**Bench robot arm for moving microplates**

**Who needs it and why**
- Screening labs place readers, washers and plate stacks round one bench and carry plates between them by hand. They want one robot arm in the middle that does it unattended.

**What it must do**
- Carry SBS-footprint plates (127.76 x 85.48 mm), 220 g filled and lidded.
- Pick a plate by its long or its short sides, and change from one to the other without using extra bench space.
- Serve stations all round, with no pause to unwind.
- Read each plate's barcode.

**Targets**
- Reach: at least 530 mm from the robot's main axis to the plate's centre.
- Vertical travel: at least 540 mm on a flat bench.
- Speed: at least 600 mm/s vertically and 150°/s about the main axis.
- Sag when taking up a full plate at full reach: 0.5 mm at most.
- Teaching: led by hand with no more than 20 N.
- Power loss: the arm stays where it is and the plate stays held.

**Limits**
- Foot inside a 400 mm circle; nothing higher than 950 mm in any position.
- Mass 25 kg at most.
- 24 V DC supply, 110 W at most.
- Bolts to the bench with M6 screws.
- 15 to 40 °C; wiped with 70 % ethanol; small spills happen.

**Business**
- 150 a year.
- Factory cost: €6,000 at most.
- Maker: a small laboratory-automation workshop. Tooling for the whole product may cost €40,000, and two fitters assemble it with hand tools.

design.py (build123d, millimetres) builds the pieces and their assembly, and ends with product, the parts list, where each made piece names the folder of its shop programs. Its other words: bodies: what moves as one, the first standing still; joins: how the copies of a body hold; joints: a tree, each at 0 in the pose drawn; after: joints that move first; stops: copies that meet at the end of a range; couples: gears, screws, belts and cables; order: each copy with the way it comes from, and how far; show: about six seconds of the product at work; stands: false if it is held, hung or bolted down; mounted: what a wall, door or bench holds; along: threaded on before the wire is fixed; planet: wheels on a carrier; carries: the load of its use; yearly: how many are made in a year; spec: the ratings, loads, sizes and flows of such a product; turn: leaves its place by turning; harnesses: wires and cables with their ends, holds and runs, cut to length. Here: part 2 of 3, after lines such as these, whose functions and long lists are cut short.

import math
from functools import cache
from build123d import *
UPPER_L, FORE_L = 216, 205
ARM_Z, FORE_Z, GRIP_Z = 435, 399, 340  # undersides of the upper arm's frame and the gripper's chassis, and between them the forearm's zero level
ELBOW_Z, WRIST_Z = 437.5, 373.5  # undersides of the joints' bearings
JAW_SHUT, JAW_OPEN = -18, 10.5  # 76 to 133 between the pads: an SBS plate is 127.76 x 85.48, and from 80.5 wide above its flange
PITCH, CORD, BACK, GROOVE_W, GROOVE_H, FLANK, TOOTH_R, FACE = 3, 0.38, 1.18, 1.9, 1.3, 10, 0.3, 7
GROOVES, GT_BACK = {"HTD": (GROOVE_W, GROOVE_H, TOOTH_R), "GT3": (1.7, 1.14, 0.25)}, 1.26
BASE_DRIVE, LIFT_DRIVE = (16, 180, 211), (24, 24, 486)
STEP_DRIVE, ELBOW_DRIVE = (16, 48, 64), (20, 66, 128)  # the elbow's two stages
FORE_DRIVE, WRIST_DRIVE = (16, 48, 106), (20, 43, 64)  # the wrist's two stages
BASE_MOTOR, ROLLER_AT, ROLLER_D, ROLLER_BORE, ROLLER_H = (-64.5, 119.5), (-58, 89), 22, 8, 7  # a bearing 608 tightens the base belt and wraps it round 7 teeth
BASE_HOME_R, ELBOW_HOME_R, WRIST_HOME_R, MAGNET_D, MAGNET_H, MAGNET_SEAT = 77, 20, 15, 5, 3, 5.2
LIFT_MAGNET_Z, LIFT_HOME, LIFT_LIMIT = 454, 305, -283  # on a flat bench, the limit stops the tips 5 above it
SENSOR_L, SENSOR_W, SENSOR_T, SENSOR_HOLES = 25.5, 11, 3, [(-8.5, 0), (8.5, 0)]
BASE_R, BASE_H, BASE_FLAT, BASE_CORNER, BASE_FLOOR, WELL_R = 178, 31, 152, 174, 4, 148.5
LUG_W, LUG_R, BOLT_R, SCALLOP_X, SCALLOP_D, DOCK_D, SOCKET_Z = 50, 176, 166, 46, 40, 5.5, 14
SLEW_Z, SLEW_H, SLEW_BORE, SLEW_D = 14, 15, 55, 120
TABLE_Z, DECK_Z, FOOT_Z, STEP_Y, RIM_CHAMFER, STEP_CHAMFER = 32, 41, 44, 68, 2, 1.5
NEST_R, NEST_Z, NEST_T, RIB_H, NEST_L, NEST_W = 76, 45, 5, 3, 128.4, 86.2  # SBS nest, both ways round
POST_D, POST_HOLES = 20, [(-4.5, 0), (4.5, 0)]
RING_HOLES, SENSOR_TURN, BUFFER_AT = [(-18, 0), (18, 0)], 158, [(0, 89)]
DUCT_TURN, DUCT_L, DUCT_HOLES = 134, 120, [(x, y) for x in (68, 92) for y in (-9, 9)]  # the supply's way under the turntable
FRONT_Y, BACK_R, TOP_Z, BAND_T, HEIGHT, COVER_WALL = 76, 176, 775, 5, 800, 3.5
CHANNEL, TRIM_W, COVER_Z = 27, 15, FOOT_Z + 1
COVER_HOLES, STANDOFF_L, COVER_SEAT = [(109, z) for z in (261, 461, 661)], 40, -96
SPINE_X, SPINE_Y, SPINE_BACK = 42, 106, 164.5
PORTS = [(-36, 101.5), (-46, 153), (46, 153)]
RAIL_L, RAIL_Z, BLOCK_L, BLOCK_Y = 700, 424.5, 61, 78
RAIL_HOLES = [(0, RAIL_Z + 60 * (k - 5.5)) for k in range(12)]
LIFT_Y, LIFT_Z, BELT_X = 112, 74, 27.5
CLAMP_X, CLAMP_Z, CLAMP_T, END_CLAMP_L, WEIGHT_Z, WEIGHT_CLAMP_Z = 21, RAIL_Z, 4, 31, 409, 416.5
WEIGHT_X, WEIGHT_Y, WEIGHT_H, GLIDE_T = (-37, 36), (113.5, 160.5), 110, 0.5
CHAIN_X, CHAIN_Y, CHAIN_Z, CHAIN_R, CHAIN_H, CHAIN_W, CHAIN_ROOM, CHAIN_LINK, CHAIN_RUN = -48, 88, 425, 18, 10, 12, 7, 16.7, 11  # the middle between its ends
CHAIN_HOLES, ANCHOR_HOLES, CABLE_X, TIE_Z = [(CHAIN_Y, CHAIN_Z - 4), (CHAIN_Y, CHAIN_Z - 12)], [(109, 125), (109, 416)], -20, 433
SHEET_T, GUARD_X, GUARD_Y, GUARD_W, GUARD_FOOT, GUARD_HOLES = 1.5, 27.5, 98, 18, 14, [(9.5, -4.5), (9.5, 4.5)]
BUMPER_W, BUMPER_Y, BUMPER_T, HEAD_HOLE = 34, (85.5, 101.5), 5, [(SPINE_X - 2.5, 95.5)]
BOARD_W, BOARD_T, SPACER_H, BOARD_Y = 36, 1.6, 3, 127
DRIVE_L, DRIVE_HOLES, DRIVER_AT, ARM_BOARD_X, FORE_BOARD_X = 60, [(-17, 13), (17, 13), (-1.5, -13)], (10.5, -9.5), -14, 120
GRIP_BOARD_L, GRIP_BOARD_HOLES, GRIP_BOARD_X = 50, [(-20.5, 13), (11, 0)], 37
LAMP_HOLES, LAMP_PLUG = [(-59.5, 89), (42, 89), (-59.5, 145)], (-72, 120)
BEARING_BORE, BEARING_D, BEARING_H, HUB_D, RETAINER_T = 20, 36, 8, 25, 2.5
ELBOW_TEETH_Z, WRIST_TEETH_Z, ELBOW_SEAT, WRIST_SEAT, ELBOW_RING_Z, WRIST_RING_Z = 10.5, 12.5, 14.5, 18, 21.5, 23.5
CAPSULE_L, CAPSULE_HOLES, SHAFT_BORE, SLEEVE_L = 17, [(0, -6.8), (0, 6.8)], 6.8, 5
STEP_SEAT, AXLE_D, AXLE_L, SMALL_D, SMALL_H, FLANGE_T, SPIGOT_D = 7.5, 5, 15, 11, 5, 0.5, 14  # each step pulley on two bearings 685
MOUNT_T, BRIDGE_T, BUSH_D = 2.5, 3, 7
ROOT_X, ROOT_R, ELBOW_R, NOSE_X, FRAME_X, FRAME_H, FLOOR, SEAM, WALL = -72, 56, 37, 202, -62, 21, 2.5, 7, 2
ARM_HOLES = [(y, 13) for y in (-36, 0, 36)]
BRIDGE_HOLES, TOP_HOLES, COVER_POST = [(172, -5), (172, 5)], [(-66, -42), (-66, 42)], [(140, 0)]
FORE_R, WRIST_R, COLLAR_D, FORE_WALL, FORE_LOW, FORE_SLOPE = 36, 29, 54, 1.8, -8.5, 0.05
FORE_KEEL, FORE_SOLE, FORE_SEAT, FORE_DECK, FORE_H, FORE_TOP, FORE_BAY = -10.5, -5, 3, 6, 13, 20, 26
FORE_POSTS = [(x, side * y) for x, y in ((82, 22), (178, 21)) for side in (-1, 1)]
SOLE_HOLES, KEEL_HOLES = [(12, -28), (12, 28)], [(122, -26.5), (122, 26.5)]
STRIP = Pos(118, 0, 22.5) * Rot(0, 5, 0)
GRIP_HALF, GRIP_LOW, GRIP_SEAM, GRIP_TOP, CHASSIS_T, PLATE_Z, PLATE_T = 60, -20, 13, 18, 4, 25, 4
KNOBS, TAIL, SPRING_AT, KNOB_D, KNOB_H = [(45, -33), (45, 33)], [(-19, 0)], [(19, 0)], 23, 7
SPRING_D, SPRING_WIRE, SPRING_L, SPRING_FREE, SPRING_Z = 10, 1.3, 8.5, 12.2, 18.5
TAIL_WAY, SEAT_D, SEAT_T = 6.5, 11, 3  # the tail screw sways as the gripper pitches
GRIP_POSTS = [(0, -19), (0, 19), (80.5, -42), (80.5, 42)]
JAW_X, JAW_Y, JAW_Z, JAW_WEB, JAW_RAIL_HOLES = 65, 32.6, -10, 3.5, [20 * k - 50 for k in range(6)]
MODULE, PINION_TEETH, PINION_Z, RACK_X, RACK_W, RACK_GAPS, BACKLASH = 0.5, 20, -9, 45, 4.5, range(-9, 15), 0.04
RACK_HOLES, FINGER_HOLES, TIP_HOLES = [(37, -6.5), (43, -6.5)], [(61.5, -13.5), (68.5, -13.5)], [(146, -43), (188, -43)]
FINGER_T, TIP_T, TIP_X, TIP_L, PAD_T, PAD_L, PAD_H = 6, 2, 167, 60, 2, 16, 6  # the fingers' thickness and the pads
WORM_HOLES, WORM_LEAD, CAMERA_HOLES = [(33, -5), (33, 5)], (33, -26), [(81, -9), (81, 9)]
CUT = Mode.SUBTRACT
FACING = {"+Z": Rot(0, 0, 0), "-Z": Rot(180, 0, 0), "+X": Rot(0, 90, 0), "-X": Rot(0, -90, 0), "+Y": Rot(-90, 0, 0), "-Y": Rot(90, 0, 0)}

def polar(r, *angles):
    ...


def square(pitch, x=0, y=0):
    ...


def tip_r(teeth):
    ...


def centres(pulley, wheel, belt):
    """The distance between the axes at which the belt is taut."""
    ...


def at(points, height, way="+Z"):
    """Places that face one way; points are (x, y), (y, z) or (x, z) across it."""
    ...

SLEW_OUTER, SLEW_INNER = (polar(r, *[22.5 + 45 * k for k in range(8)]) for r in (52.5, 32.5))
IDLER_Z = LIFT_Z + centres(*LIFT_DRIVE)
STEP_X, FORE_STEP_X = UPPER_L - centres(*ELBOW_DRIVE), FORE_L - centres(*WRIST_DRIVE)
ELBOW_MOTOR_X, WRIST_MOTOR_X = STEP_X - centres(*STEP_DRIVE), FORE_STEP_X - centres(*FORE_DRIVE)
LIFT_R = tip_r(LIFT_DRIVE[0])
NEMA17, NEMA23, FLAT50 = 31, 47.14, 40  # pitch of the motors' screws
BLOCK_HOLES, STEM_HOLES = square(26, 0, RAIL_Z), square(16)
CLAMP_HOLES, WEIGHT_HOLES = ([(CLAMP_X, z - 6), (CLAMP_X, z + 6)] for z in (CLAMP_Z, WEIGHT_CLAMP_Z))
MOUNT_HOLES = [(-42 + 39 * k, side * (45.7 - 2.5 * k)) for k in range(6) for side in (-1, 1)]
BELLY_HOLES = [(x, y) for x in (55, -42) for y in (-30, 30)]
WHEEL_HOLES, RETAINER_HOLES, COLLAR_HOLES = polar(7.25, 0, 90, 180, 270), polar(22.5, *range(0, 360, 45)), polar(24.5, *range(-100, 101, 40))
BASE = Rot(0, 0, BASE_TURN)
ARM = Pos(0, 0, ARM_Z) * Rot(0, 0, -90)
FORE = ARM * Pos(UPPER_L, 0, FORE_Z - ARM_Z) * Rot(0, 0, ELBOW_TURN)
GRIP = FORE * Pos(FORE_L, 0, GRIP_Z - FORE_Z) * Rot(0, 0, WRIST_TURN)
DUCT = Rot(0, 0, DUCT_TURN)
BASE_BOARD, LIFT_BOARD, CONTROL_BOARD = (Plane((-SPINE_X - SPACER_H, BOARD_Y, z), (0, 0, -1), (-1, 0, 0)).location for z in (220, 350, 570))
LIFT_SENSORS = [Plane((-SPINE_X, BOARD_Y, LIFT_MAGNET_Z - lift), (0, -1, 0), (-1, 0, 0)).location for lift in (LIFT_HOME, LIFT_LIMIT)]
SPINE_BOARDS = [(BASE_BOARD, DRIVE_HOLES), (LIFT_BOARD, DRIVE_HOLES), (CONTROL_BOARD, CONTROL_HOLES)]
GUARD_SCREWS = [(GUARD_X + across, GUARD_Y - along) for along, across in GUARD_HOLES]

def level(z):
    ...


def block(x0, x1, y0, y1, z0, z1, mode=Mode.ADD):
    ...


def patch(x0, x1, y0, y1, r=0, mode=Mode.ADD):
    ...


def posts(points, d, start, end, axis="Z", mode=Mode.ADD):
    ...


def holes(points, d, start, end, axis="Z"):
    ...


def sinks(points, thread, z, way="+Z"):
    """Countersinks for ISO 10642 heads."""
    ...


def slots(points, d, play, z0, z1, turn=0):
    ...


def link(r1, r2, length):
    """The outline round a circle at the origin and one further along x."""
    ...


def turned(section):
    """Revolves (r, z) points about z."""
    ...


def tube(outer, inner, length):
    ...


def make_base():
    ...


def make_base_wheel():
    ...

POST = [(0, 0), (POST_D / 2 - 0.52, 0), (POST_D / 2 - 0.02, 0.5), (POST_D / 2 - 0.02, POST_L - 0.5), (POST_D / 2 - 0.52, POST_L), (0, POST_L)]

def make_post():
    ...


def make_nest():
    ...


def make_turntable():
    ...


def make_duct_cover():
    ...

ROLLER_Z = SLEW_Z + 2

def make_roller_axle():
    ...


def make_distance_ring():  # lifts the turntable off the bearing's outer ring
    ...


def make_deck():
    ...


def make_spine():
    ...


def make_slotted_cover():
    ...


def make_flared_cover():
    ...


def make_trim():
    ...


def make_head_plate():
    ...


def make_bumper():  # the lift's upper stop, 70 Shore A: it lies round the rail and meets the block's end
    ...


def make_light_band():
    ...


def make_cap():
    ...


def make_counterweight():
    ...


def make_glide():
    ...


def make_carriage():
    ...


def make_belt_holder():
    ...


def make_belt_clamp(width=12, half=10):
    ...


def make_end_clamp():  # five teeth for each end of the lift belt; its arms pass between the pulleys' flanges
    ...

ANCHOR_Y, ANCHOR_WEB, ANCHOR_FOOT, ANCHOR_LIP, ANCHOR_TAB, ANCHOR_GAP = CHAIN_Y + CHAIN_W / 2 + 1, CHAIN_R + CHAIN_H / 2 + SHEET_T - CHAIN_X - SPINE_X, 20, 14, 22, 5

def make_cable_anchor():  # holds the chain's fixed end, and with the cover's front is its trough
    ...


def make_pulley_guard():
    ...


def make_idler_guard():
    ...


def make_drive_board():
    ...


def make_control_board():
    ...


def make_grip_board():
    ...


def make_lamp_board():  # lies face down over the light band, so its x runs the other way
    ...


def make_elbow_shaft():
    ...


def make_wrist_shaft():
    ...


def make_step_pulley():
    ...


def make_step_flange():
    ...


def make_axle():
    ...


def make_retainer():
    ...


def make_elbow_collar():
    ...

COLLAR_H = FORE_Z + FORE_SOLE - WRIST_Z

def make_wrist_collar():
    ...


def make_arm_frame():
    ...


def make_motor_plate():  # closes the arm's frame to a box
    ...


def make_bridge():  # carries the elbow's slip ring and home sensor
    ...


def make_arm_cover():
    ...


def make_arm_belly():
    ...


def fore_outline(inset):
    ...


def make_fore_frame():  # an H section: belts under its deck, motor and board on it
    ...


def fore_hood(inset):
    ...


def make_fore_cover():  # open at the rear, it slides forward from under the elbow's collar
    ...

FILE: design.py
def make_fore_belly():
    with BuildPart() as belly:
        for inset, mode in ((0, Mode.ADD), (FORE_WALL, CUT)):
            with BuildPart(mode=mode) as tray:
                extrude(fore_outline(inset), -25)
                split(bisect_by=Plane((0, 0, inset + FORE_LOW), z_dir=(FORE_SLOPE, 0, 1)))
                if not inset:
                    fillet(tray.faces().sort_by(SortBy.AREA)[-1].edges(), 2)
        block(FORE_L - 17, 300, -40, 40, -30, -11, CUT)  # the collar shows here
        holes([(FORE_L, 0)], COLLAR_D + 0.6, -30, 0)
        with BuildPart():  # the wall behind the elbow
            add(fore_hood(0))
            holes([(0, 0)], 2 * (FORE_R - FORE_WALL), 0, 30)
            block(-0.3, 300, -40, 40, 0, 30, CUT)
        for points, z in ((SOLE_HOLES, FORE_SOLE), (KEEL_HOLES, FORE_KEEL)):
            posts(points, 8.5, z - 3, z)
            holes(points, 3.4, -20, z)
            holes(points, 6.2, -20, z - 2)
    return belly.part


def make_light_strip():
    with BuildPart() as strip:
        with BuildSketch():
            SlotCenterToCenter(74, 8)
        extrude(amount=1.5)
    return strip.part


# ---- Gripper

def grip_outline(inset):
    with BuildSketch() as outline:
        with BuildLine():
            tail = polar(COLLAR_D / 2, 105, 180, -105)
            ThreePointArc(*tail)
            for side, start in ((1, tail[0]), (-1, tail[2])):
                Polyline(start, (41, side * (tail[0][1] + (41 - start[0]) * math.tan(math.radians(15)))), (41, side * GRIP_HALF), (86, side * GRIP_HALF))
            ThreePointArc((86, GRIP_HALF), (90, 0), (86, -GRIP_HALF))
        make_face()
        fillet([v for v in outline.vertices() if v.X > 0 and abs(v.Y) < 50], 16)
        fillet([v for v in outline.vertices() if abs(v.Y) > GRIP_HALF - 1], 4)
        if inset:
            offset(amount=-inset)
    return outline.sketch


def make_wrist_plate():
    top = WRIST_Z - GRIP_Z - PLATE_Z
    with BuildPart() as plate:
        with BuildSketch() as outline:
            for x, y in KNOBS:
                add(Rot(0, 0, math.degrees(math.atan2(y, x))) * link(26, 8, math.hypot(x, y)))
            fillet(outline.vertices().sort_by_distance((32, 0))[0], 12)
        extrude(amount=PLATE_T)
        posts([(0, 0)], HUB_D, 0, top)
        holes([(0, 0)], BEARING_BORE + 0.04, top - 2.2, top)
        holes([(0, 0)], BUSH_D, 0, top)
        holes(WHEEL_HOLES, 2.7, 0, top)
        holes(WHEEL_HOLES, 5, 0, 2.7)
        holes(KNOBS + TAIL, 4.5, 0, PLATE_T)
        sinks(KNOBS + TAIL, 4, PLATE_T)
        holes(SPRING_AT, SPRING_D + 0.5, 0, SPRING_Z + SPRING_L - PLATE_Z)
    return plate.part


KNOB = [(2, -1.48), (3, -1.48), (5.48, 1), (KNOB_D / 2 - 1, 1), (KNOB_D / 2, 2), (KNOB_D / 2, KNOB_H - 1), (KNOB_D / 2 - 1, KNOB_H), (2, KNOB_H)]


def make_knob():  # its cone centres in a countersink, so the gripper has no play
    with BuildPart() as knob:
        turned(KNOB)
    return knob.part


KNOB_SEAT = [(2.25, 0), (SEAT_D / 2, 0), (SEAT_D / 2, SEAT_T), (4.48, SEAT_T), (2.25, SEAT_T - 2.23)]


def make_knob_seat():  # takes the tail knob's cone, and slides on the shell as the gripper pitches
    with BuildPart() as seat:
        turned(KNOB_SEAT)
    return seat.part


def make_spring():
    return tube(SPRING_D, SPRING_D - 2 * SPRING_WIRE, SPRING_L)


def make_chassis():
    with BuildPart() as chassis:
        extrude(grip_outline(WALL + 0.4), CHASSIS_T, dir=(0, 0, 1))
        holes(GRIP_POSTS, 3.4, 0, CHASSIS_T)
        holes(TAIL, TAIL_WAY, 0, CHASSIS_T)
        holes(KNOBS, 4.5, 0, CHASSIS_T)
        sinks(KNOBS, 4, 0, "-Z")
        holes([(JAW_X, y) for y in JAW_RAIL_HOLES] + [(x + GRIP_BOARD_X, y) for x, y in GRIP_BOARD_HOLES], 3, 0, CHASSIS_T)
        holes(WORM_HOLES + CAMERA_HOLES, 2.4, 0, CHASSIS_T)
        holes([WORM_LEAD], 10, 0, CHASSIS_T)
    return chassis.part


def make_grip_shell():
    with BuildPart() as shell:
        extrude(Pos(0, 0, GRIP_LOW) * grip_outline(0), GRIP_SEAM - GRIP_LOW, dir=(0, 0, 1))
        fillet(shell.edges().group_by(Axis.Z)[0], 2.5)
        extrude(Pos(0, 0, GRIP_LOW + WALL) * grip_outline(WALL), 40, dir=(0, 0, 1), mode=CUT)
        posts(GRIP_POSTS, 9, GRIP_LOW + WALL, 0)
        posts(TAIL, TAIL_WAY + 2 * WALL, GRIP_LOW + WALL, 0)
        holes(GRIP_POSTS, 3.4, GRIP_LOW, 0)
        holes(GRIP_POSTS, 6.2, GRIP_LOW, -2)
        holes(TAIL, TAIL_WAY, GRIP_LOW, 0)
        for side in (-1, 1):  # the fingers' ways
            block(JAW_X - 12.8, JAW_X + 10.6, side * (GRIP_HALF + JAW_SHUT - 2), side * GRIP_HALF, GRIP_LOW, JAW_Z + 1.5, CUT)
        with BuildSketch(Plane.YZ.offset(86)), Locations((0, 7)):  # windows of the lens and its two lamps
            RectangleRounded(6.5, 8, 1)
            with GridLocations(20, 1, 2, 1):
                RectangleRounded(6.5, 10, 1)
        extrude(amount=5, mode=CUT)
        block(89.3, 91, -30, 30, -2.5, GRIP_SEAM, CUT)  # the flat round the windows
    return shell.part


def make_grip_lid():
    with BuildPart() as lid:
        extrude(Pos(0, 0, GRIP_SEAM) * grip_outline(0), GRIP_TOP - GRIP_SEAM, dir=(0, 0, 1))
        fillet(lid.edges().group_by(Axis.Z)[-1], 1.5)
        loft([Pos(0, 0, GRIP_TOP) * link(25.4, 27, 30), Pos(0, 0, PLATE_Z - 1.5) * link(24.5, 14, 24)])  # the hump under the wrist
        with BuildSketch(level(GRIP_SEAM)):
            add(grip_outline(WALL + 1))
        extrude(amount=3.2, mode=CUT)
        posts(GRIP_POSTS + [(19, -23), (19, 23)], 7, CHASSIS_T, GRIP_TOP - 1)
        holes(GRIP_POSTS, 2.3, CHASSIS_T, GRIP_SEAM)
        with Locations(*at(KNOBS, GRIP_TOP + 1)):  # a boss round each stud
            Cone(6, 3.5, 2)
        holes(KNOBS + TAIL, 5, 0, PLATE_Z)
        holes([(1, 0)], 15, 0, PLATE_Z)
        slots([(x - 5, y) for x, y in TAIL], 9, 10, 21, PLATE_Z)  # room for the tail screw's nut
        holes(SPRING_AT, SPRING_D + 0.8, SPRING_Z, PLATE_Z)
    return lid.part


def jaw(side):
    low, seat, shoulder, end = JAW_Z - 7.5, JAW_X - 10.5, GRIP_HALF - WALL - JAW_OPEN, GRIP_HALF - SPACER_H
    with BuildPart() as slide:
        with BuildSketch(level(low)) as outline:
            patch(RACK_X + 5, JAW_X + 10, *sorted([-side * JAW_SHUT, side * shoulder]))
            patch(seat, JAW_X + 10, *sorted([side * shoulder, side * end]))
            fillet(outline.vertices().sort_by_distance((seat, side * shoulder))[0], 2.2)
        extrude(amount=JAW_Z - low)
        block(0, 100, 0, side * (26 if side > 0 else shoulder - 1), low, JAW_Z - JAW_WEB, CUT)
        if side > 0:  # the rack's seat lies under the pinion on the left, over it on the right
            with BuildSketch(level(low)):
                patch(seat, 100, 0, shoulder - 1, 2.2)
            extrude(amount=JAW_Z - JAW_WEB - low, mode=CUT)
        else:
            block(RACK_X + 5, seat, -26, -46, JAW_Z, -0.5)
        holes([(JAW_X + x, side * JAW_Y + y) for x in (-7.5, 7.5) for y in (-5, 5)], 3.2, low, JAW_Z)
        holes([(side * y, PINION_Z + side * z) for y, z in RACK_HOLES], 2, RACK_X + 5, RACK_X + 9.5, "X")
        holes(FINGER_HOLES, 3, side * (end - 6.5), side * end, "Y")
        holes(FINGER_HOLES, 2.5, side * (end - 8), side * end, "Y")
    return slide.part


def make_left_jaw():
    return jaw(1)


def make_right_jaw():
    return jaw(-1)


def rack_blank():  # about the pinion's axis
    with BuildPart() as blank:
        for thick, start, end in ((RACK_W, -16, 26), (5, 26, 46)):
            block(0, thick, start, end, -8.5, MODULE * (1 - PINION_TEETH / 2))
        holes(RACK_HOLES, 2.2, 0, 5, "X")
    return blank.part


def make_rack():
    line, slope = -MODULE * PINION_TEETH / 2, math.tan(math.radians(20))
    half = math.pi * MODULE / 4 + BACKLASH / 2
    with BuildPart() as rack:
        add(rack_blank())
        with BuildSketch(Plane.YZ), Locations(*[(math.pi * MODULE * k, line) for k in RACK_GAPS]):
            Polygon(*[(side * (half + h * slope), h) for side, h in ((-1, -1.25 * MODULE), (1, -1.25 * MODULE), (1, MODULE), (-1, MODULE))], align=None)
        extrude(amount=5, mode=CUT)
    return rack.part


PINION = [(1.51, -5), (4.25, -5), (4.25, 0), (MODULE * (PINION_TEETH / 2 + 1), 0), (MODULE * (PINION_TEETH / 2 + 1), RACK_W), (1.51, RACK_W)]


def make_pinion():
    pitch_r = MODULE * PINION_TEETH / 2
    base_r = pitch_r * math.cos(math.radians(20))
    roll = lambda r: math.sqrt(max((r / base_r) ** 2 - 1, 0)) - math.acos(min(base_r / r, 1))
    flank = [polar(r, math.degrees((math.pi * MODULE / 2 + BACKLASH) / (2 * pitch_r) + roll(r) - roll(pitch_r)))[0] for r in (pitch_r - 1.25 * MODULE, base_r, pitch_r, pitch_r + 1.2 * MODULE)]
    other = [(x, -y) for x, y in flank]
    with BuildSketch() as gap:
        with BuildLine():
            Polyline(flank[1], flank[0], other[0], other[1])
            ThreePointArc(*flank[1:])
            ThreePointArc(*other[1:])
            Line(flank[3], other[3])
        make_face()
    with BuildPart() as pinion:
        turned(PINION)
        with BuildSketch(), PolarLocations(0, PINION_TEETH, 180 / PINION_TEETH):
            add(gap.sketch)
        extrude(amount=RACK_W, mode=CUT)
        holes([(0, -2.5)], 2.5, 0, 5, "X")
    return pinion.part


def make_finger():
    with BuildPart() as finger:
        with BuildSketch() as outline:
            Polygon((58, -9.5), (58, -24), (86, -46), (TIP_X + TIP_L / 2, -46), (TIP_X + TIP_L / 2, -40), (92, -40), (72, -21), (72, -9.5), align=None)
            fillet(outline.vertices().filter_by(lambda v: v.X < 100 and v.Y < -10), 8)
            fillet(outline.vertices().filter_by(lambda v: v.X > 150 or v.Y > -10), 1)
        extrude(amount=FINGER_T)
        holes(FINGER_HOLES, 3.4, 0, FINGER_T)
        holes(TIP_HOLES, 2.2, 0, FINGER_T)
    return finger.part


def make_tip():
    with BuildPart() as tip:
        with BuildSketch():
            patch(TIP_X - TIP_L / 2, TIP_X + TIP_L / 2, -52, -40, 1)
        extrude(amount=TIP_T)
        holes(TIP_HOLES, 2, 0, TIP_T)
    return tip.part


def make_pad():  # one at each end of a tip, against the plate's tipping; they give 0.7 under 12 N
    with BuildPart() as pad:
        with BuildSketch():
            RectangleRounded(PAD_L, PAD_H, 1)
        extrude(amount=PAD_T)
    return pad.part


# ---- Bought parts

@cache
def make_screw(name):
    kind, size = name.split()
    d, length = map(float, size.lstrip("M").split("x"))
    cap_r = {2: 1.9, 2.5: 2.25}.get(d, 0.75 * d + 0.5)
    head = {"ISO4762": [(d / 2, 0), (cap_r, 0), (cap_r, d)], "ISO7380": [(d / 2, 0), (0.94 * d, 0), (0.94 * d, 0.15 * d), (0.5 * d, 0.55 * d)], "ISO7045": [(d / 2, 0), (d, 0), (d, 0.5 * d), (0.6 * d, 0.8 * d)],
            "ISO10642": [(d / 2, -0.62 * d), (1.12 * d, 0)], "ISO4026": [(d / 2, 0)], "TAPPING": [(d / 2, 0), (2.75, 0), (2.75, 1.4), (1.8, 2.4)]}[kind]
    with BuildPart() as screw:
        turned([(0, -length), (d / 2, -length), *head, (0, head[-1][1])])
        with BuildSketch(level(head[-1][1])):
            RegularPolygon(0.3 * d if kind == "ISO4026" else 0.4 * d, 6)
        extrude(amount=-0.4 * d, mode=CUT)
    return screw.part


def make_standoff():
    with BuildPart() as standoff:
        with BuildSketch():
            RegularPolygon(3.5, 6, major_radius=False)
        extrude(amount=STANDOFF_L)
        posts([(0, 0)], 4, -8, 0)
        holes([(0, 0)], 4, STANDOFF_L - 10, STANDOFF_L)
    return standoff.part


def roller_ring(edge, pitch_d, width, roller):
    """One ring of a crossed roller bearing; the rollers are a ridge on the inner one."""
    r, mid = pitch_d / 2 + (0.1 if edge > pitch_d else 0), width / 2
    with BuildPart() as ring:
        turned([(edge / 2, 0), (r, 0), (r, mid - roller), (r + roller, mid), (r, mid + roller), (r, width), (edge / 2, width)])
        chamfer(ring.edges().filter_by(GeomType.CIRCLE).filter_by(lambda e: abs(e.radius - edge / 2) < 0.01), 0.05 * width)
    return ring.part


def make_slew_outer():
    with BuildPart() as ring:
        add(roller_ring(SLEW_D, 85, SLEW_H, 4))
        holes(SLEW_OUTER, 5.5, 0, SLEW_H)
        holes(SLEW_OUTER, 9.5, SLEW_H - 5.4, SLEW_H)
    return ring.part


def make_slew_inner():
    with BuildPart() as ring:
        add(roller_ring(SLEW_BORE, 85, SLEW_H, 4))
        holes(SLEW_INNER, 5, 0, SLEW_H)
    return ring.part


def rail_bar(width, high, length, play=0):
    with BuildPart() as bar:
        block(-length / 2, length / 2, -width / 2 - play, width / 2 + play, 0, high + play)
        holes([(side * width / 2, 0.68 * high) for side in (-1, 1)], high / 4 - 2 * play, -length / 2, length / 2, "X")  # ball tracks
    return bar.part


def make_rail(width, high, length, places, screw, sink):
    with BuildPart() as rail:
        add(rail_bar(width, high, length))
        holes([(x, 0) for x in places], screw + 0.5, 0, high)
        holes([(x, 0) for x in places], 1.5 * screw + 1.5, high - sink, high)
    return rail.part


def make_ball_block(length, width, low, high, rail, points, screw, deep):
    with BuildPart() as runner:
        block(-length / 2, length / 2, -width / 2, width / 2, low, high)
        add(rail_bar(*rail, length, 0.04), mode=CUT)
        holes(points, screw, high - deep, high)
    return runner.part


def make_stepper(side, length, shaft, screws=NEMA17, boss=2):
    """Face on z = 0, the body with its encoder below."""
    with BuildPart() as motor:
        block(-side / 2, side / 2, -side / 2, side / 2, -length, 0)
        chamfer(motor.edges().filter_by(Axis.Z), 4)
        if screws < NEMA23:
            posts([(0, 0)], 22, 0, boss)
            holes(square(screws), 3, -4.5, 0)
            posts([(0, 0)], 22, -length - 6, -length)
        else:
            posts([(0, 0)], 38.1, 0, 1.6)
            holes(square(NEMA23), 5.1, -5, 0)
            holes(square(NEMA23 + 3), 14, -length, -5)
            posts([(0, 0)], 32, -length - 12, -length)
        holes([(0, 0)], shaft + 0.06, -10, 2)
    return motor.part


def make_motor_shaft(d, length):
    with BuildPart() as shaft:
        posts([(0, 0)], d, -10, length)
        block(d / 2 - 0.5, d, -d, d, 1, length, CUT)
    return shaft.part


def make_pulley(teeth, bore, face=FACE, hub=6, flange=1, screw=True):
    """The teeth are centred on z = 0, the hub lies below; without a hub the set screw lies under the teeth."""
    r, half, edge = tip_r(teeth), face / 2, face / 2 + flange
    with BuildPart() as pulley:
        turned([(0, -edge), (r + 1.8, -edge), (r + 1.8, -half), (r, -half), (r, half), (r + 1.8, half), (r + 1.8, edge), (0, edge)])
        holes(polar(r - GROOVE_H + GROOVE_W / 2, *[360 * k / teeth for k in range(teeth)]), GROOVE_W, -half, half)
        if hub:
            posts([(0, 0)], bore + 7, -edge - hub, -edge)
        if screw:
            holes([(0, -edge - hub / 2 if hub else 0)], 3, 0, 10, "X")
        holes([(0, 0)], bore, -20, 20)
    return pulley.part


def make_idler_hub():
    with BuildPart() as hub:
        turned([(2.5, -7.5), (7, -7.5), (7, -6.05), (5.97, -6.05), (5.97, 6.05), (7, 6.05), (7, SPINE_X - 5 - BELT_X), (2.5, SPINE_X - 5 - BELT_X)])
    return hub.part


def make_belt(drive, width=6, back=BACK):
    """The pulley is at the origin, the wheel along x; the teeth are left off, and the lift belt's two ends are joined"""
    with BuildPart() as belt:
        with BuildSketch():
            add(link(tip_r(drive[0]) + back, tip_r(drive[1]) + back, centres(*drive)))
            add(link(tip_r(drive[0]), tip_r(drive[1]), centres(*drive)), mode=CUT)
        extrude(amount=width / 2, both=True)
    return belt.part


def taut(*wheels):
    """The outline round wheels (x, y, r), anticlockwise; one with a negative radius presses on it from outside."""
    runs = []
    for a, b in zip(wheels, wheels[1:] + wheels[:1]):
        turn = math.atan2(b[1] - a[1], b[0] - a[0]) - math.acos((a[2] - b[2]) / math.dist(a[:2], b[:2]))
        runs.append(Edge.make_line(*[(x + r * math.cos(turn), y + r * math.sin(turn)) for x, y, r in (a, b)]))
    return Face(Wire(runs + [Edge.make_tangent_arc(a @ 1, a % 1, b @ 0) for a, b in zip(runs, runs[1:] + runs[:1])]))


def make_base_belt():
    with BuildPart() as belt:
        with BuildSketch():
            for back, mode in ((BACK, Mode.ADD), (0, CUT)):
                add(taut((0, 0, tip_r(BASE_DRIVE[1]) + back), (*BASE_MOTOR, tip_r(BASE_DRIVE[0]) + back), (*ROLLER_AT, back - BACK - ROLLER_D / 2)), mode=mode)
        extrude(amount=3, both=True)
    return belt.part


def make_chain():  # it hangs from two end brackets; the moving one's screws are left off
    run, outer = CHAIN_RUN * CHAIN_LINK, CHAIN_R + CHAIN_H / 2
    with BuildPart() as chain:
        for inside, outside, wide, mode in ((outer - CHAIN_H, outer, CHAIN_W, Mode.ADD), (outer - 2 - CHAIN_ROOM, outer - 2, CHAIN_ROOM, CUT)):
            with BuildSketch(Plane.XZ):
                SlotCenterToCenter(2 * run, 2 * outside, rotation=90)
                SlotCenterToCenter(2 * run, 2 * inside, rotation=90, mode=CUT)
                patch(-outer, outer, 0, 2 * run, mode=CUT)
            extrude(amount=wide / 2, both=True, mode=mode)
        with Locations(*[(0, 0, -CHAIN_LINK * (k + 0.5)) for k in range(1, CHAIN_RUN)]):  # between the cross bars
            Box(2 * outer, CHAIN_ROOM, CHAIN_LINK / 2, mode=CUT)
        block(-CHAIN_R, CHAIN_R, -CHAIN_ROOM / 2, CHAIN_ROOM / 2, -CHAIN_LINK, 0, CUT)
        block(-outer, 2 - outer, -1.5, 1.5, 0, TIE_Z - CHAIN_Z + 4)  # a tooth for the cable tie
        screws = [(0, z - CHAIN_Z) for _, z in CHAIN_HOLES]
        holes(screws, 3.2, -outer, outer, "X")
        sinks(screws, 3, 2 - outer, "+X")
    return chain.part


def make_buffer():
    with BuildPart() as buffer:
        turned([(0, -10), (2, -10), (2, 0), (7.5, 0), (7.5, 30), (0, 30)])
    return buffer.part


def make_socket():
    with BuildPart() as socket:
        turned([(0, -15), (8, -15), (8, 0), (10, 0), (10, 4), (6, 4), (6, -5), (4.2, -5), (4.2, 3), (0, 3)])
        holes([(0, 0)] + polar(2.75, *[360 * k / 7 for k in range(7)]), 0.8, -3, 3)
    return socket.part


def make_ring_sleeve():
    with BuildPart() as sleeve:
        turned([(POST_D / 2, 0), (13, 0), (13, 5.95), (12, 5.95), (12, 25.05), (13, 25.05), (13, 26), (POST_D / 2, 26)])
        holes([(0, 2.5)], 3, -14, 0, "X")
    return sleeve.part


def make_ring_housing():
    with BuildPart() as housing:
        add(tube(44, 24.1, 19))
        holes(RING_HOLES, 3, 12, 19)
    return housing.part


def make_capsule():
    with BuildPart() as capsule:
        turned([(0, -4), (2.55, -4), (2.55, -CAPSULE_L), (4.25, -CAPSULE_L), (4.25, 0), (9, 0), (9, 1), (4.25, 1), (4.25, 4.5), (0, 4.5)])
        holes(CAPSULE_HOLES, 2.2, 0, 1)
    return capsule.part


def make_capsule_rotor():
    with BuildPart() as rotor:
        posts([(0, 0)], 5, -CAPSULE_L - 7, -4)
    return rotor.part


def make_worm_motor():
    with BuildPart() as motor:
        block(27, 39, -8, 8, -16, 0)
        posts([(WORM_LEAD[0], -9)], 12, -32, -8, "Y")
        holes(WORM_HOLES, 2, -5, 0)
        holes([(0, PINION_Z)], 3.06, 29, 39, "X")
    return motor.part


def make_sensor():
    with BuildPart() as sensor:
        block(-SENSOR_L / 2, SENSOR_L / 2, -SENSOR_W / 2, SENSOR_W / 2, 0, SENSOR_T)
        holes(SENSOR_HOLES, 3.2, 0, SENSOR_T)
    return sensor.part


def make_bush():
    with BuildPart() as bush:
        turned([(2.5, -6), (BUSH_D / 2, -6), (BUSH_D / 2, 0), (5.5, 0), (5.5, 1), (2.5, 1)])
    return bush.part


def make_nut(d, flats, height):
    with BuildPart() as nut:
        with BuildSketch():
            RegularPolygon(flats / 2, 6, major_radius=False)
            Circle(d / 2, mode=CUT)
        extrude(amount=height)
    return nut.part


def make_camera():
    with BuildPart() as camera:
        block(77, 86, -14, 14, CHASSIS_T, GRIP_SEAM)
        posts([(y, 7.5) for y in (-10, 0, 10)], 5.5, 86, 87.5, "X")
        holes(CAMERA_HOLES, 2, CHASSIS_T, CHASSIS_T + 5)
    return camera.part


# ---- Places of all copies

def on(place, *lists):
    return [place * p for places in lists for p in places]


ELBOW_TOP, ELBOW = ARM * Pos(UPPER_L, 0, ELBOW_Z - ARM_Z), FORE * Pos(0, 0, ELBOW_Z - FORE_Z)
WRIST_TOP, WRIST = FORE * Pos(FORE_L, 0, WRIST_Z - FORE_Z), GRIP * Pos(0, 0, WRIST_Z - GRIP_Z)
CAPSULES = [ELBOW_TOP * Pos(0, 0, ELBOW_RING_Z), WRIST_TOP * Pos(0, 0, WRIST_RING_Z)]
SOCKET = BASE * Rot(0, 0, 45)
MOTORS = {"Base": at([BASE_MOTOR], 37, "-Z")[0], "Lift": at([(LIFT_Y, LIFT_Z)], SPINE_X, "-X")[0],
          "Elbow": ARM * at([(ELBOW_MOTOR_X, 0)], FRAME_H + MOUNT_T, "-Z")[0], "Wrist": FORE * at([(WRIST_MOTOR_X, 0)], FORE_SEAT, "-Z")[0]}
PULLEYS = {"Base": MOTORS["Base"] * Pos(0, 0, 17.5), "Lift": MOTORS["Lift"] * Pos(0, 0, SPINE_X - BELT_X), "Elbow": MOTORS["Elbow"] * Pos(0, 0, 14), "Wrist": MOTORS["Wrist"] * Pos(0, 0, 5.5)}
AXLES = [ARM * Pos(STEP_X, 0, FRAME_H - AXLE_L), FORE * Pos(FORE_STEP_X, 0, FORE_DECK - MOUNT_T - AXLE_L)]
STEPS = [AXLES[0], AXLES[1] * Pos(0, 0, STEP_SEAT + SMALL_H) * FACING["-Z"]]
ROLLER = Pos(*ROLLER_AT, ROLLER_Z)
SENSORS = [Rot(0, 0, SENSOR_TURN) * Pos(BASE_HOME_R, 0, TABLE_Z) * FACING["-Z"], CAPSULES[0] * Pos(-ELBOW_HOME_R, 0) * Rot(0, 0, -90), CAPSULES[1] * Pos(-WRIST_HOME_R, 0) * Rot(0, 0, 90), *LIFT_SENSORS]
PINION_AT = GRIP * at([(0, PINION_Z)], RACK_X, "+X")[0]
DRIVES = [BASE_BOARD, LIFT_BOARD, ARM * Pos(ARM_BOARD_X, 0, FRAME_H + MOUNT_T + SPACER_H) * Rot(0, 0, 90), FORE * Pos(FORE_BOARD_X, 0, FORE_DECK + SPACER_H) * Rot(0, 0, 180)]
GRIP_BOARD, LAMP_Z = GRIP * Pos(GRIP_BOARD_X, 0, CHASSIS_T + SPACER_H), TOP_Z + BAND_T + SPACER_H
BOARD_HOLES = [place * Pos(p) for place, points in SPINE_BOARDS + [(place, DRIVE_HOLES) for place in DRIVES[2:]] + [(GRIP_BOARD, GRIP_BOARD_HOLES)] for p in points] + at(LAMP_HOLES, LAMP_Z)
LIFT_RAIL = Plane((0, SPINE_Y, RAIL_Z), (0, 0, 1), (0, -1, 0)).location
JAW_RAIL = GRIP * Plane((JAW_X, 0, 0), (0, 1, 0), (0, 0, -1)).location
JAW_BLOCK_HOLES = [(x, y) for x in (-5, 5) for y in (-7.5, 7.5)]


def fingers(outer, thick, points=((0, 0),)):
    """Flat pieces on each finger, with their outer faces so far from the middle."""
    return on(GRIP, at(points, outer, "-Y"), at(points, thick - outer, "-Y"))


PLACES = {
    "Base": [BASE], "Post": [BASE * Pos(0, 0, BASE_FLOOR)], "Nest": [BASE * Pos(0, 0, NEST_Z)], "Deck": [Pos(0, 0, DECK_Z)], "Distance ring": [Pos(0, 0, SLEW_Z + SLEW_H)],
    "Base wheel": [BASE * Pos(0, 0, SLEW_Z)], "Base bearing outer": [BASE * Pos(0, 0, SLEW_Z)], "Base bearing inner": [Pos(0, 0, SLEW_Z)],
    "Socket": on(SOCKET, at([(0, SOCKET_Z)], BASE_CORNER, "+X")), "Base slip ring sleeve": [SOCKET * Pos(0, 0, BASE_FLOOR)], "Base slip ring": [Pos(0, 0, 10)],
    "Trim": [Pos(side * (CHANNEL + TRIM_W / 2), FRONT_Y, COVER_Z) for side in (-1, 1)],
    "Head plate": [Pos(0, 0, TOP_Z)], "Light band": [Pos(0, 0, TOP_Z)], "Cap": [Pos(0, 0, TOP_Z + BAND_T)],
    "Lift rail": [LIFT_RAIL], "Lift block": [LIFT_RAIL], "Buffer": at(BUFFER_AT, FOOT_Z), "Bumper": [Pos(0, 0, TOP_Z - BUMPER_T)],
    "Idler": at([(LIFT_Y, IDLER_Z)], BELT_X, "+X"), "Idler hub": at([(LIFT_Y, IDLER_Z)], BELT_X, "+X"),
    "Glide": [Plane((x, y, WEIGHT_Z), (0, 0, 1), way).location for x, y, way in ((-18, WEIGHT_Y[0], (0, -1, 0)), (0, WEIGHT_Y[1], (0, 1, 0)), (WEIGHT_X[0], 142, (-1, 0, 0)), (WEIGHT_X[1], 142, (1, 0, 0)))],
    "End clamp": at([(CLAMP_X, CLAMP_Z)], LIFT_Y - LIFT_R, "-Y"), "Belt clamp": at([(CLAMP_X, WEIGHT_CLAMP_Z)], LIFT_Y + LIFT_R, "+Y"),
    "Energy chain": [Pos(CHAIN_X, CHAIN_Y, CHAIN_Z)], "Standoff": at(COVER_HOLES, -SPINE_X, "-X"), "Duct cover": [DUCT * Pos(0, 0, TABLE_Z - 1)],
    "Pulley guard": [Plane((GUARD_X, GUARD_Y, FOOT_Z), (0, 0, -1), (-1, 0, 0)).location], "Idler guard": [Plane((GUARD_X, GUARD_Y, TOP_Z), (0, 0, 1), (1, 0, 0)).location],
    **dict.fromkeys(("Roller axle", "Roller outer", "Roller inner"), [ROLLER]), "Roller washer": at([ROLLER_AT], ROLLER_Z, "-Z") + at([ROLLER_AT], FOOT_Z),
    "Drive board": DRIVES, "Control board": [CONTROL_BOARD], "Grip board": [GRIP_BOARD], "Lamp board": [Pos(0, 0, LAMP_Z + BOARD_T) * Rot(0, 180, 0)],
    "Gap filler": [drive * Pos(*DRIVER_AT, -SPACER_H / 2) for drive in DRIVES],
    "Spacer": [p * Pos(0, 0, -SPACER_H) for p in BOARD_HOLES + on(GRIP, at(FINGER_HOLES, GRIP_HALF, "+Y"), at(FINGER_HOLES, -GRIP_HALF, "-Y")) + at(RING_HOLES, TABLE_Z)],
    **{f"{axis} {piece}": [place] for axis, place in MOTORS.items() for piece in ("motor", "motor shaft")}, **{f"{axis} pulley": [place] for axis, place in PULLEYS.items()},
    "Base belt": [Pos(0, 0, ROLLER_Z + ROLLER_H / 2)], "Lift belt": [PULLEYS["Lift"]], "Step belt": [PULLEYS["Elbow"]], "Fore belt": [PULLEYS["Wrist"]],
    "Elbow belt": [STEPS[0] * Pos(0, 0, 1.5 * FACE)], "Wrist belt": [STEPS[1] * Pos(0, 0, 1.5 * FACE)],
    "Step pulley": STEPS, "Step flange": [step * Pos(0, 0, 2 * FACE) for step in STEPS], "Axle": AXLES,
    "Axle washer": [axle * p for axle in AXLES for p in (FACING["-Z"], Pos(0, 0, AXLE_L + MOUNT_T))], "Axle nut": [axle * Pos(0, 0, AXLE_L + MOUNT_T + 0.5) for axle in AXLES],
    **dict.fromkeys(("Step bearing outer", "Step bearing inner"), [axle * Pos(0, 0, z) for axle in AXLES for z in (0, STEP_SEAT)]),
    "Home sensor": SENSORS, "Motor washer": on(MOTORS["Lift"], at(square(NEMA23), -5, "-Z")), "Chain nut": at(CHAIN_HOLES, -SPINE_X - ANCHOR_WEB, "-X"),
    "Magnet": [BASE * Pos(BASE_HOME_R, 0, SLEW_Z + FACE), ELBOW * Pos(-ELBOW_HOME_R, 0, ELBOW_TEETH_Z + FACE - MAGNET_H), WRIST * Pos(-WRIST_HOME_R, 0, WRIST_TEETH_Z + FACE - MAGNET_H),
               *at([(BOARD_Y, LIFT_MAGNET_Z)], WEIGHT_X[0], "+X")],
    "Cable bush": on(GRIP, at([(0, 0)], PLATE_Z, "-Z")), "Rotor sleeve": [capsule * Pos(0, 0, -CAPSULE_L - 1 - SLEEVE_L) for capsule in CAPSULES],
    **dict.fromkeys(("Arm frame", "Arm cover", "Arm belly"), [ARM]), **dict.fromkeys(("Motor plate", "Bridge"), [ARM * Pos(0, 0, FRAME_H)]),
    "Joint bearing outer": [ELBOW_TOP, WRIST_TOP], "Joint bearing inner": [ELBOW, WRIST], "Retainer": [ELBOW_TOP * FACING["-Z"], WRIST_TOP * FACING["-Z"]],
    "Slip ring": CAPSULES, "Slip ring rotor": CAPSULES, "Elbow shaft": [ELBOW], "Elbow collar": [ELBOW], "Wrist shaft": [WRIST], "Wrist collar": [WRIST_TOP],
    **dict.fromkeys(("Fore frame", "Fore cover", "Fore belly"), [FORE]), "Light strip": [FORE * STRIP],
    **dict.fromkeys(("Chassis", "Grip shell", "Grip lid", "Left jaw", "Right jaw", "Grip motor", "Camera"), [GRIP]),
    "Wrist plate": [GRIP * Pos(0, 0, PLATE_Z)], "Knob": on(GRIP, at(KNOBS, PLATE_Z + PLATE_T), at(TAIL, GRIP_LOW - SEAT_T, "-Z")), "Spring": on(GRIP, at(SPRING_AT, SPRING_Z)),
    "Knob seat": on(GRIP, at(TAIL, GRIP_LOW, "-Z")), "Tail nut": on(GRIP, at(TAIL, PLATE_Z, "-Z")), "Stud nut": on(GRIP, at(KNOBS, CHASSIS_T)),
    "Jaw rail": [JAW_RAIL], "Jaw block": [JAW_RAIL * Pos(y, 0) for y in (JAW_Y, -JAW_Y)], "Rack": [GRIP * Pos(RACK_X, 0, PINION_Z) * Rot(turn, 0, 0) for turn in (0, 180)],
    "Pinion": [PINION_AT], "Grip motor shaft": [PINION_AT * Pos(0, 0, -6)],
    "Finger": fingers(GRIP_HALF + FINGER_T, FINGER_T), "Tip": fingers(GRIP_HALF, TIP_T), "Pad": fingers(GRIP_HALF - TIP_T, PAD_T, [(TIP_X + end * (TIP_L - PAD_L) / 2, -49) for end in (-1, 1)]),
}

SCREWS = {  # all that go into metal are set with threadlocker, which no join names
    "Post screw": ("ISO10642 M3x10", on(BASE, at(POST_HOLES, 0, "-Z"), at(POST_HOLES, NEST_Z + NEST_T - 0.5))),
    "Bearing screw": ("ISO4762 M5x20", on(BASE, at(SLEW_OUTER, SLEW_Z + SLEW_H - 5.4))),
    "Turntable screw": ("ISO4762 M5x20", at(SLEW_INNER, 38)),
    "Ring screw": ("ISO4762 M3x8", at(RING_HOLES, TABLE_Z)),
    "Spine screw": ("ISO4762 M5x20", at(PORTS, 37.5, "-Z")),
    "Cap screw": ("ISO4762 M5x20", at(PORTS, TOP_Z + BAND_T + 5)),
    "Head screw": ("ISO10642 M3x12", at(HEAD_HOLE, TOP_Z + BAND_T)),
    "Rail screw": ("ISO4762 M4x16", at(RAIL_HOLES, SPINE_Y - 9.7, "-Y")),
    "Block screw": ("ISO4762 M4x16", at(BLOCK_HOLES, 66.5, "-Y")),
    "Clamp screw": ("ISO4762 M3x40", at(CLAMP_HOLES, 65, "-Y")),
    "Weight screw": ("ISO4762 M3x30", at(WEIGHT_HOLES, 149, "+Y")),
    "Idler screw": ("ISO7380 M5x16", at([(LIFT_Y, IDLER_Z)], SPINE_X, "+X")),
    "Anchor screw": ("ISO7380 M3x8", at(ANCHOR_HOLES, -SPINE_X - SHEET_T, "-X")),
    "Chain screw": ("ISO10642 M3x8", at(CHAIN_HOLES, CHAIN_X - CHAIN_R - CHAIN_H / 2 + 2, "+X")),
    "Guard screw": ("ISO7380 M3x6", at(GUARD_SCREWS, FOOT_Z + SHEET_T) + at(GUARD_SCREWS, TOP_Z - SHEET_T, "-Z")),
    "Duct screw": ("ISO7380 M3x5", on(DUCT, at(DUCT_HOLES, TABLE_Z - 1, "-Z"))),
    "Roller screw": ("ISO7380 M5x8", at([ROLLER_AT], ROLLER_Z - 1, "-Z")),
    "Tension screw": ("ISO4762 M5x20", at([ROLLER_AT], FOOT_Z + 1)),
    "Side screw": ("ISO4762 M4x20", at(COVER_HOLES, COVER_SEAT, "-X")),
    "Flare screw": ("ISO4762 M4x12", at(COVER_HOLES, SPINE_X + 4, "+X")),
    "Board screw": ("ISO7380 M3x8", [p * Pos(0, 0, BOARD_T) for p in BOARD_HOLES]),
    "Lift motor screw": ("ISO4762 M4x10", on(MOTORS["Lift"], at(square(NEMA23), -5.8, "-Z"))),
    **{f"{axis} motor screw": (f"ISO7380 M3x{length}", on(MOTORS[axis], at(square(pitch), grip)))
       for axis, length, pitch, grip in (("Base", 6, NEMA17, 3), ("Elbow", 6, NEMA17, MOUNT_T), ("Wrist", 5, FLAT50, 2))},
    "Axle screw": ("ISO7380 M3x22", [axle * Pos(0, 0, -0.5) * FACING["-Z"] for axle in AXLES]),
    "Sensor screw": ("ISO7380 M3x6", [p for sensor in SENSORS for p in on(sensor, at(SENSOR_HOLES, SENSOR_T))]),
    "Set screw": ("ISO4026 M3x3", on(SOCKET, at([(0, BASE_FLOOR + 2.5)], -POST[2][0] - 3, "-X")) + [PULLEYS[axis] * at([(0, z)], x, "+X")[0] for axis, x, z in (("Base", 5, -7.5), ("Lift", 6.5, -9), ("Elbow", 5, -7.5), ("Wrist", 5, 0))]),
    "Arm screw": ("ISO4762 M5x16", on(ARM, at(ARM_HOLES, FRAME_X + 8, "+X"))),
    "Mount screw": ("ISO4762 M3x10", on(ARM, at(MOUNT_HOLES, FRAME_H + MOUNT_T), at(BRIDGE_HOLES, FRAME_H + BRIDGE_T))),
    "Hood screw": ("ISO4762 M3x10", on(ARM, at(TOP_HOLES, FRAME_H + 6))),
    "Belly screw": ("ISO7380 M3x8", on(ARM, at(BELLY_HOLES, -WALL, "-Z")) + on(FORE, at(SOLE_HOLES, FORE_SOLE - 2, "-Z"), at(KEEL_HOLES, FORE_KEEL - 2, "-Z"))),
    "Fore screw": ("TAPPING 2.9x9.5", on(FORE, at(FORE_POSTS, FORE_DECK - MOUNT_T, "-Z"))),
    "Cover screw": ("TAPPING 2.9x13", on(ARM, at(COVER_POST, -2, "-Z")) + on(GRIP, at(GRIP_POSTS, -2, "-Z"))),
    "Retainer screw": ("ISO10642 M3x8", [p for top in (ELBOW_TOP, WRIST_TOP) for p in on(top, at(RETAINER_HOLES, -RETAINER_T, "-Z"))]),
    "Elbow screw": ("ISO4762 M2.5x25", on(ELBOW, at(WHEEL_HOLES, ELBOW_SEAT))),
    "Wrist screw": ("ISO4762 M2.5x12", on(GRIP, at(WHEEL_HOLES, PLATE_Z + 2.7, "-Z"))),
    "Capsule screw": ("ISO4762 M2x3", [p for top in CAPSULES for p in on(top, at(CAPSULE_HOLES, 1))]),
    "Stem screw": ("ISO4762 M3x16", on(FORE, at(STEM_HOLES, 3.5, "-Z"))),
    "Collar screw": ("ISO7380 M2.5x12", on(WRIST_TOP, at(COLLAR_HOLES, COLLAR_H + 6))),
    "Stud": ("ISO10642 M4x35", on(GRIP, at(KNOBS, 0, "-Z"))),
    "Tail screw": ("ISO10642 M4x60", on(GRIP, at(TAIL, PLATE_Z + PLATE_T))),
    "Jaw rail screw": ("ISO4762 M3x6", on(JAW_RAIL, at([(x, 0) for x in JAW_RAIL_HOLES], 3))),
    "Jaw screw": ("ISO7380 M3x6", [p for runner in PLACES["Jaw block"] for p in on(runner, at(JAW_BLOCK_HOLES, JAW_WEB - JAW_Z))]),
    "Rack screw": ("ISO7045 M2x8", [p for rack in PLACES["Rack"] for p in on(rack, at(RACK_HOLES, 0, "-X"))]),
    "Pinion screw": ("ISO4026 M2.5x3", on(PINION_AT, at([(0, -2.5)], 4, "+X"))),
    "Worm screw": ("ISO4762 M2x8", on(GRIP, at(WORM_HOLES, CHASSIS_T))),
    "Camera screw": ("ISO4762 M2x8", on(GRIP, at(CAMERA_HOLES, 0, "-Z"))),
    "Finger screw": ("ISO7380 M3x14", on(GRIP, at(FINGER_HOLES, GRIP_HALF + FINGER_T, "+Y"), at(FINGER_HOLES, -GRIP_HALF - FINGER_T, "-Y"))),
    "Tip screw": ("ISO7045 M2x8", on(GRIP, at(TIP_HOLES, GRIP_HALF + FINGER_T, "+Y"), at(TIP_HOLES, -GRIP_HALF - FINGER_T, "-Y"))),
}
PLACES |= {name: places for name, (_, places) in SCREWS.items()}


def placed(name, piece=None):
    """The copies of a piece; those of the column are drawn where they stand."""
    return [place * (piece or make_screw(SCREWS[name][0])) for place in PLACES.get(name, [Pos()])]


if __name__ == "__main__":
    assembly = Compound(children=[
        *placed("Base", make_base()),  # Base
        *placed("Base wheel", make_base_wheel()),  # Base wheel
        *placed("Post", make_post()),  # Post
        *placed("Nest", make_nest()),  # Nest
        *placed("Turntable", make_turntable()),  # Turntable
        *placed("Distance ring", make_distance_ring()),  # Distance ring
        *placed("Head plate", make_head_plate()),  # Head plate
        *placed("Carriage", make_carriage()),  # Carriage
        *placed("Belt holder", make_belt_holder()),  # Belt holder
        *placed("Belt clamp", make_belt_clamp()),  # Belt clamp
        *placed("End clamp", make_end_clamp()),  # End clamp
        *placed("Arm frame", make_arm_frame()),  # Arm frame
        *placed("Motor plate", make_motor_plate()),  # Motor plate
        *placed("Bridge", make_bridge()),  # Bridge
        *placed("Step pulley", make_step_pulley()),  # Step pulley
        *placed("Axle", make_axle()),  # Axle
        *placed("Elbow shaft", make_elbow_shaft()),  # Elbow shaft
        *placed("Wrist shaft", make_wrist_shaft()),  # Wrist shaft
        *placed("Retainer", make_retainer()),  # Retainer
        *placed("Elbow collar", make_elbow_collar()),  # Elbow collar
        *placed("Wrist collar", make_wrist_collar()),  # Wrist collar
        *placed("Fore frame", make_fore_frame()),  # Fore frame
        *placed("Wrist plate", make_wrist_plate()),  # Wrist plate
        *placed("Chassis", make_chassis()),  # Chassis
        *placed("Left jaw", make_left_jaw()),  # Left jaw
        *placed("Right jaw", make_right_jaw()),  # Right jaw
        *placed("Spine", make_spine()),  # Spine
        *placed("Trim", make_trim()),  # Trim
        *placed("Cable anchor", make_cable_anchor()),  # Cable anchor
        *placed("Deck", make_deck()),  # Deck
        *placed("Slotted cover", make_slotted_cover()),  # Slotted cover
        *placed("Flared cover", make_flared_cover()),  # Flared cover
        *placed("Cap", make_cap()),  # Cap
        *placed("Arm cover", make_arm_cover()),  # Arm cover
        *placed("Arm belly", make_arm_belly()),  # Arm belly
        *placed("Fore cover", make_fore_cover()),  # Fore cover
        *placed("Fore belly", make_fore_belly()),  # Fore belly
        *placed("Grip shell", make_grip_shell()),  # Grip shell
        *placed("Grip lid", make_grip_lid()),  # Grip lid
        *placed("Light band", make_light_band()),  # Light band
        *placed("Light strip", make_light_strip()),  # Light strip
        *placed("Counterweight", make_counterweight()),  # Counterweight
        *placed("Glide", make_glide()),  # Glide
        *placed("Rack", make_rack()),  # Rack
        *placed("Pinion", make_pinion()),  # Pinion
        *placed("Knob", make_knob()),  # Knob
        *placed("Finger", make_finger()),  # Finger
        *placed("Tip", make_tip()),  # Tip
        *placed("Spring", make_spring()),  # Spring
        *placed("Pad", make_pad()),  # Pad
        *placed("Duct cover", make_duct_cover()),  # Duct cover
        *placed("Roller axle", make_roller_axle()),  # Roller axle
        *placed("Step flange", make_step_flange()),  # Step flange
        *placed("Knob seat", make_knob_seat()),  # Knob seat
        *placed("Pulley guard", make_pulley_guard()),  # Pulley guard
        *placed("Idler guard", make_idler_guard()),  # Idler guard
        *placed("Grip board", make_grip_board()),  # Grip board
        *placed("Drive board", make_drive_board()),  # Drive board
        *placed("Control board", make_control_board()),  # Control board
        *placed("Lamp board", make_lamp_board()),  # Lamp board
        *placed("Base bearing outer", make_slew_outer()),  # Base bearing outer
        *placed("Base bearing inner", make_slew_inner()),  # Base bearing inner
        *placed("Joint bearing outer", roller_ring(BEARING_D, 27.7, BEARING_H, 2)),  # Joint bearing outer
        *placed("Joint bearing inner", roller_ring(BEARING_BORE, 27.7, BEARING_H, 2)),  # Joint bearing inner
        *placed("Step bearing outer", roller_ring(SMALL_D, 6.9, SMALL_H, 0.5)),  # Step bearing outer
        *placed("Step bearing inner", roller_ring(AXLE_D, 6.9, SMALL_H, 0.5)),  # Step bearing inner
        *placed("Lift rail", make_rail(15, 15, RAIL_L, [z - RAIL_Z for _, z in RAIL_HOLES], 4, 5.3)),  # Lift rail
        *placed("Lift block", make_ball_block(BLOCK_L, 34, 4.3, 28, (15, 15), square(26), 4, 5)),  # Lift block
        *placed("Jaw rail", make_rail(9, 6.5, 115, JAW_RAIL_HOLES, 3, 3.5)),  # Jaw rail
        *placed("Jaw block", make_ball_block(28.9, 20, 2, 10, (9, 6.5), JAW_BLOCK_HOLES, 3, 3)),  # Jaw block
        *placed("Base motor", make_stepper(42.3, 60, 5)),  # Base motor
        *placed("Lift motor", make_stepper(56.4, 56, 8, NEMA23)),  # Lift motor
        *placed("Elbow motor", make_stepper(42.3, 40, 5)),  # Elbow motor
        *placed("Wrist motor", make_stepper(50, 16, 5, FLAT50, 1)),  # Wrist motor
        *placed("Base motor shaft", make_motor_shaft(5, 24)),  # Base motor shaft
        *placed("Lift motor shaft", make_motor_shaft(8, 21)),  # Lift motor shaft
        *placed("Elbow motor shaft", make_motor_shaft(5, 20)),  # Elbow motor shaft
        *placed("Wrist motor shaft", make_motor_shaft(5, 10)),  # Wrist motor shaft
        *placed("Base pulley", make_pulley(BASE_DRIVE[0], 5)),  # Base pulley
        *placed("Lift pulley", make_pulley(LIFT_DRIVE[0], 8, 10)),  # Lift pulley
        *placed("Elbow pulley", make_pulley(STEP_DRIVE[0], 5)),  # Elbow pulley
        *placed("Wrist pulley", make_pulley(FORE_DRIVE[0], 5, hub=0, flange=0.5)),  # Wrist pulley
        *placed("Base belt", make_base_belt()),  # Base belt
        *placed("Lift belt", make_belt(LIFT_DRIVE, 9)),  # Lift belt
        *placed("Step belt", make_belt(STEP_DRIVE)),  # Step belt
        *placed("Elbow belt", make_belt(ELBOW_DRIVE, back=GT_BACK)),  # Elbow belt
        *placed("Wrist belt", make_belt(WRIST_DRIVE, back=GT_BACK)),  # Wrist belt
        *placed("Idler", make_pulley(LIFT_DRIVE[1], 12, 10, 0, screw=False)),  # Idler
        *placed("Idler hub", make_idler_hub()),  # Idler hub
        *placed("Base slip ring", make_ring_housing()),  # Base slip ring
        *placed("Base slip ring sleeve", make_ring_sleeve()),  # Base slip ring sleeve
        *placed("Slip ring", make_capsule()),  # Slip ring
        *placed("Slip ring rotor", make_capsule_rotor()),  # Slip ring rotor
        *placed("Grip motor", make_worm_motor()),  # Grip motor
        *placed("Grip motor shaft", make_motor_shaft(3, 10.5)),  # Grip motor shaft
        *placed("Camera", make_camera()),  # Camera
        *placed("Socket", make_socket()),  # Socket
        *placed("Buffer", make_buffer()),  # Buffer
        *placed("Bumper", make_bumper()),  # Bumper
        *placed("Standoff", make_standoff()),  # Standoff
        *placed("Spacer", tube(6, 3.2, SPACER_H)),  # Spacer
        *placed("Home sensor", make_sensor()),  # Home sensor
        *placed("Magnet", Solid.make_cylinder(MAGNET_D / 2, MAGNET_H)),  # Magnet
        *placed("Cable bush", make_bush()),  # Cable bush
        *placed("Motor washer", tube(9, 4.3, 0.8)),  # Motor washer
        *placed("Axle washer", tube(7, 3.2, 0.5)),  # Axle washer
        *placed("Fore belt", make_belt(FORE_DRIVE)),  # Fore belt
        *placed("Energy chain", make_chain()),  # Energy chain
        *placed("Roller outer", roller_ring(ROLLER_D, 12.5, ROLLER_H, 0.5)),  # Roller outer
        *placed("Roller inner", roller_ring(ROLLER_BORE, 12.5, ROLLER_H, 0.5)),  # Roller inner
        *placed("Roller washer", tube(10, 5.3, 1)),  # Roller washer
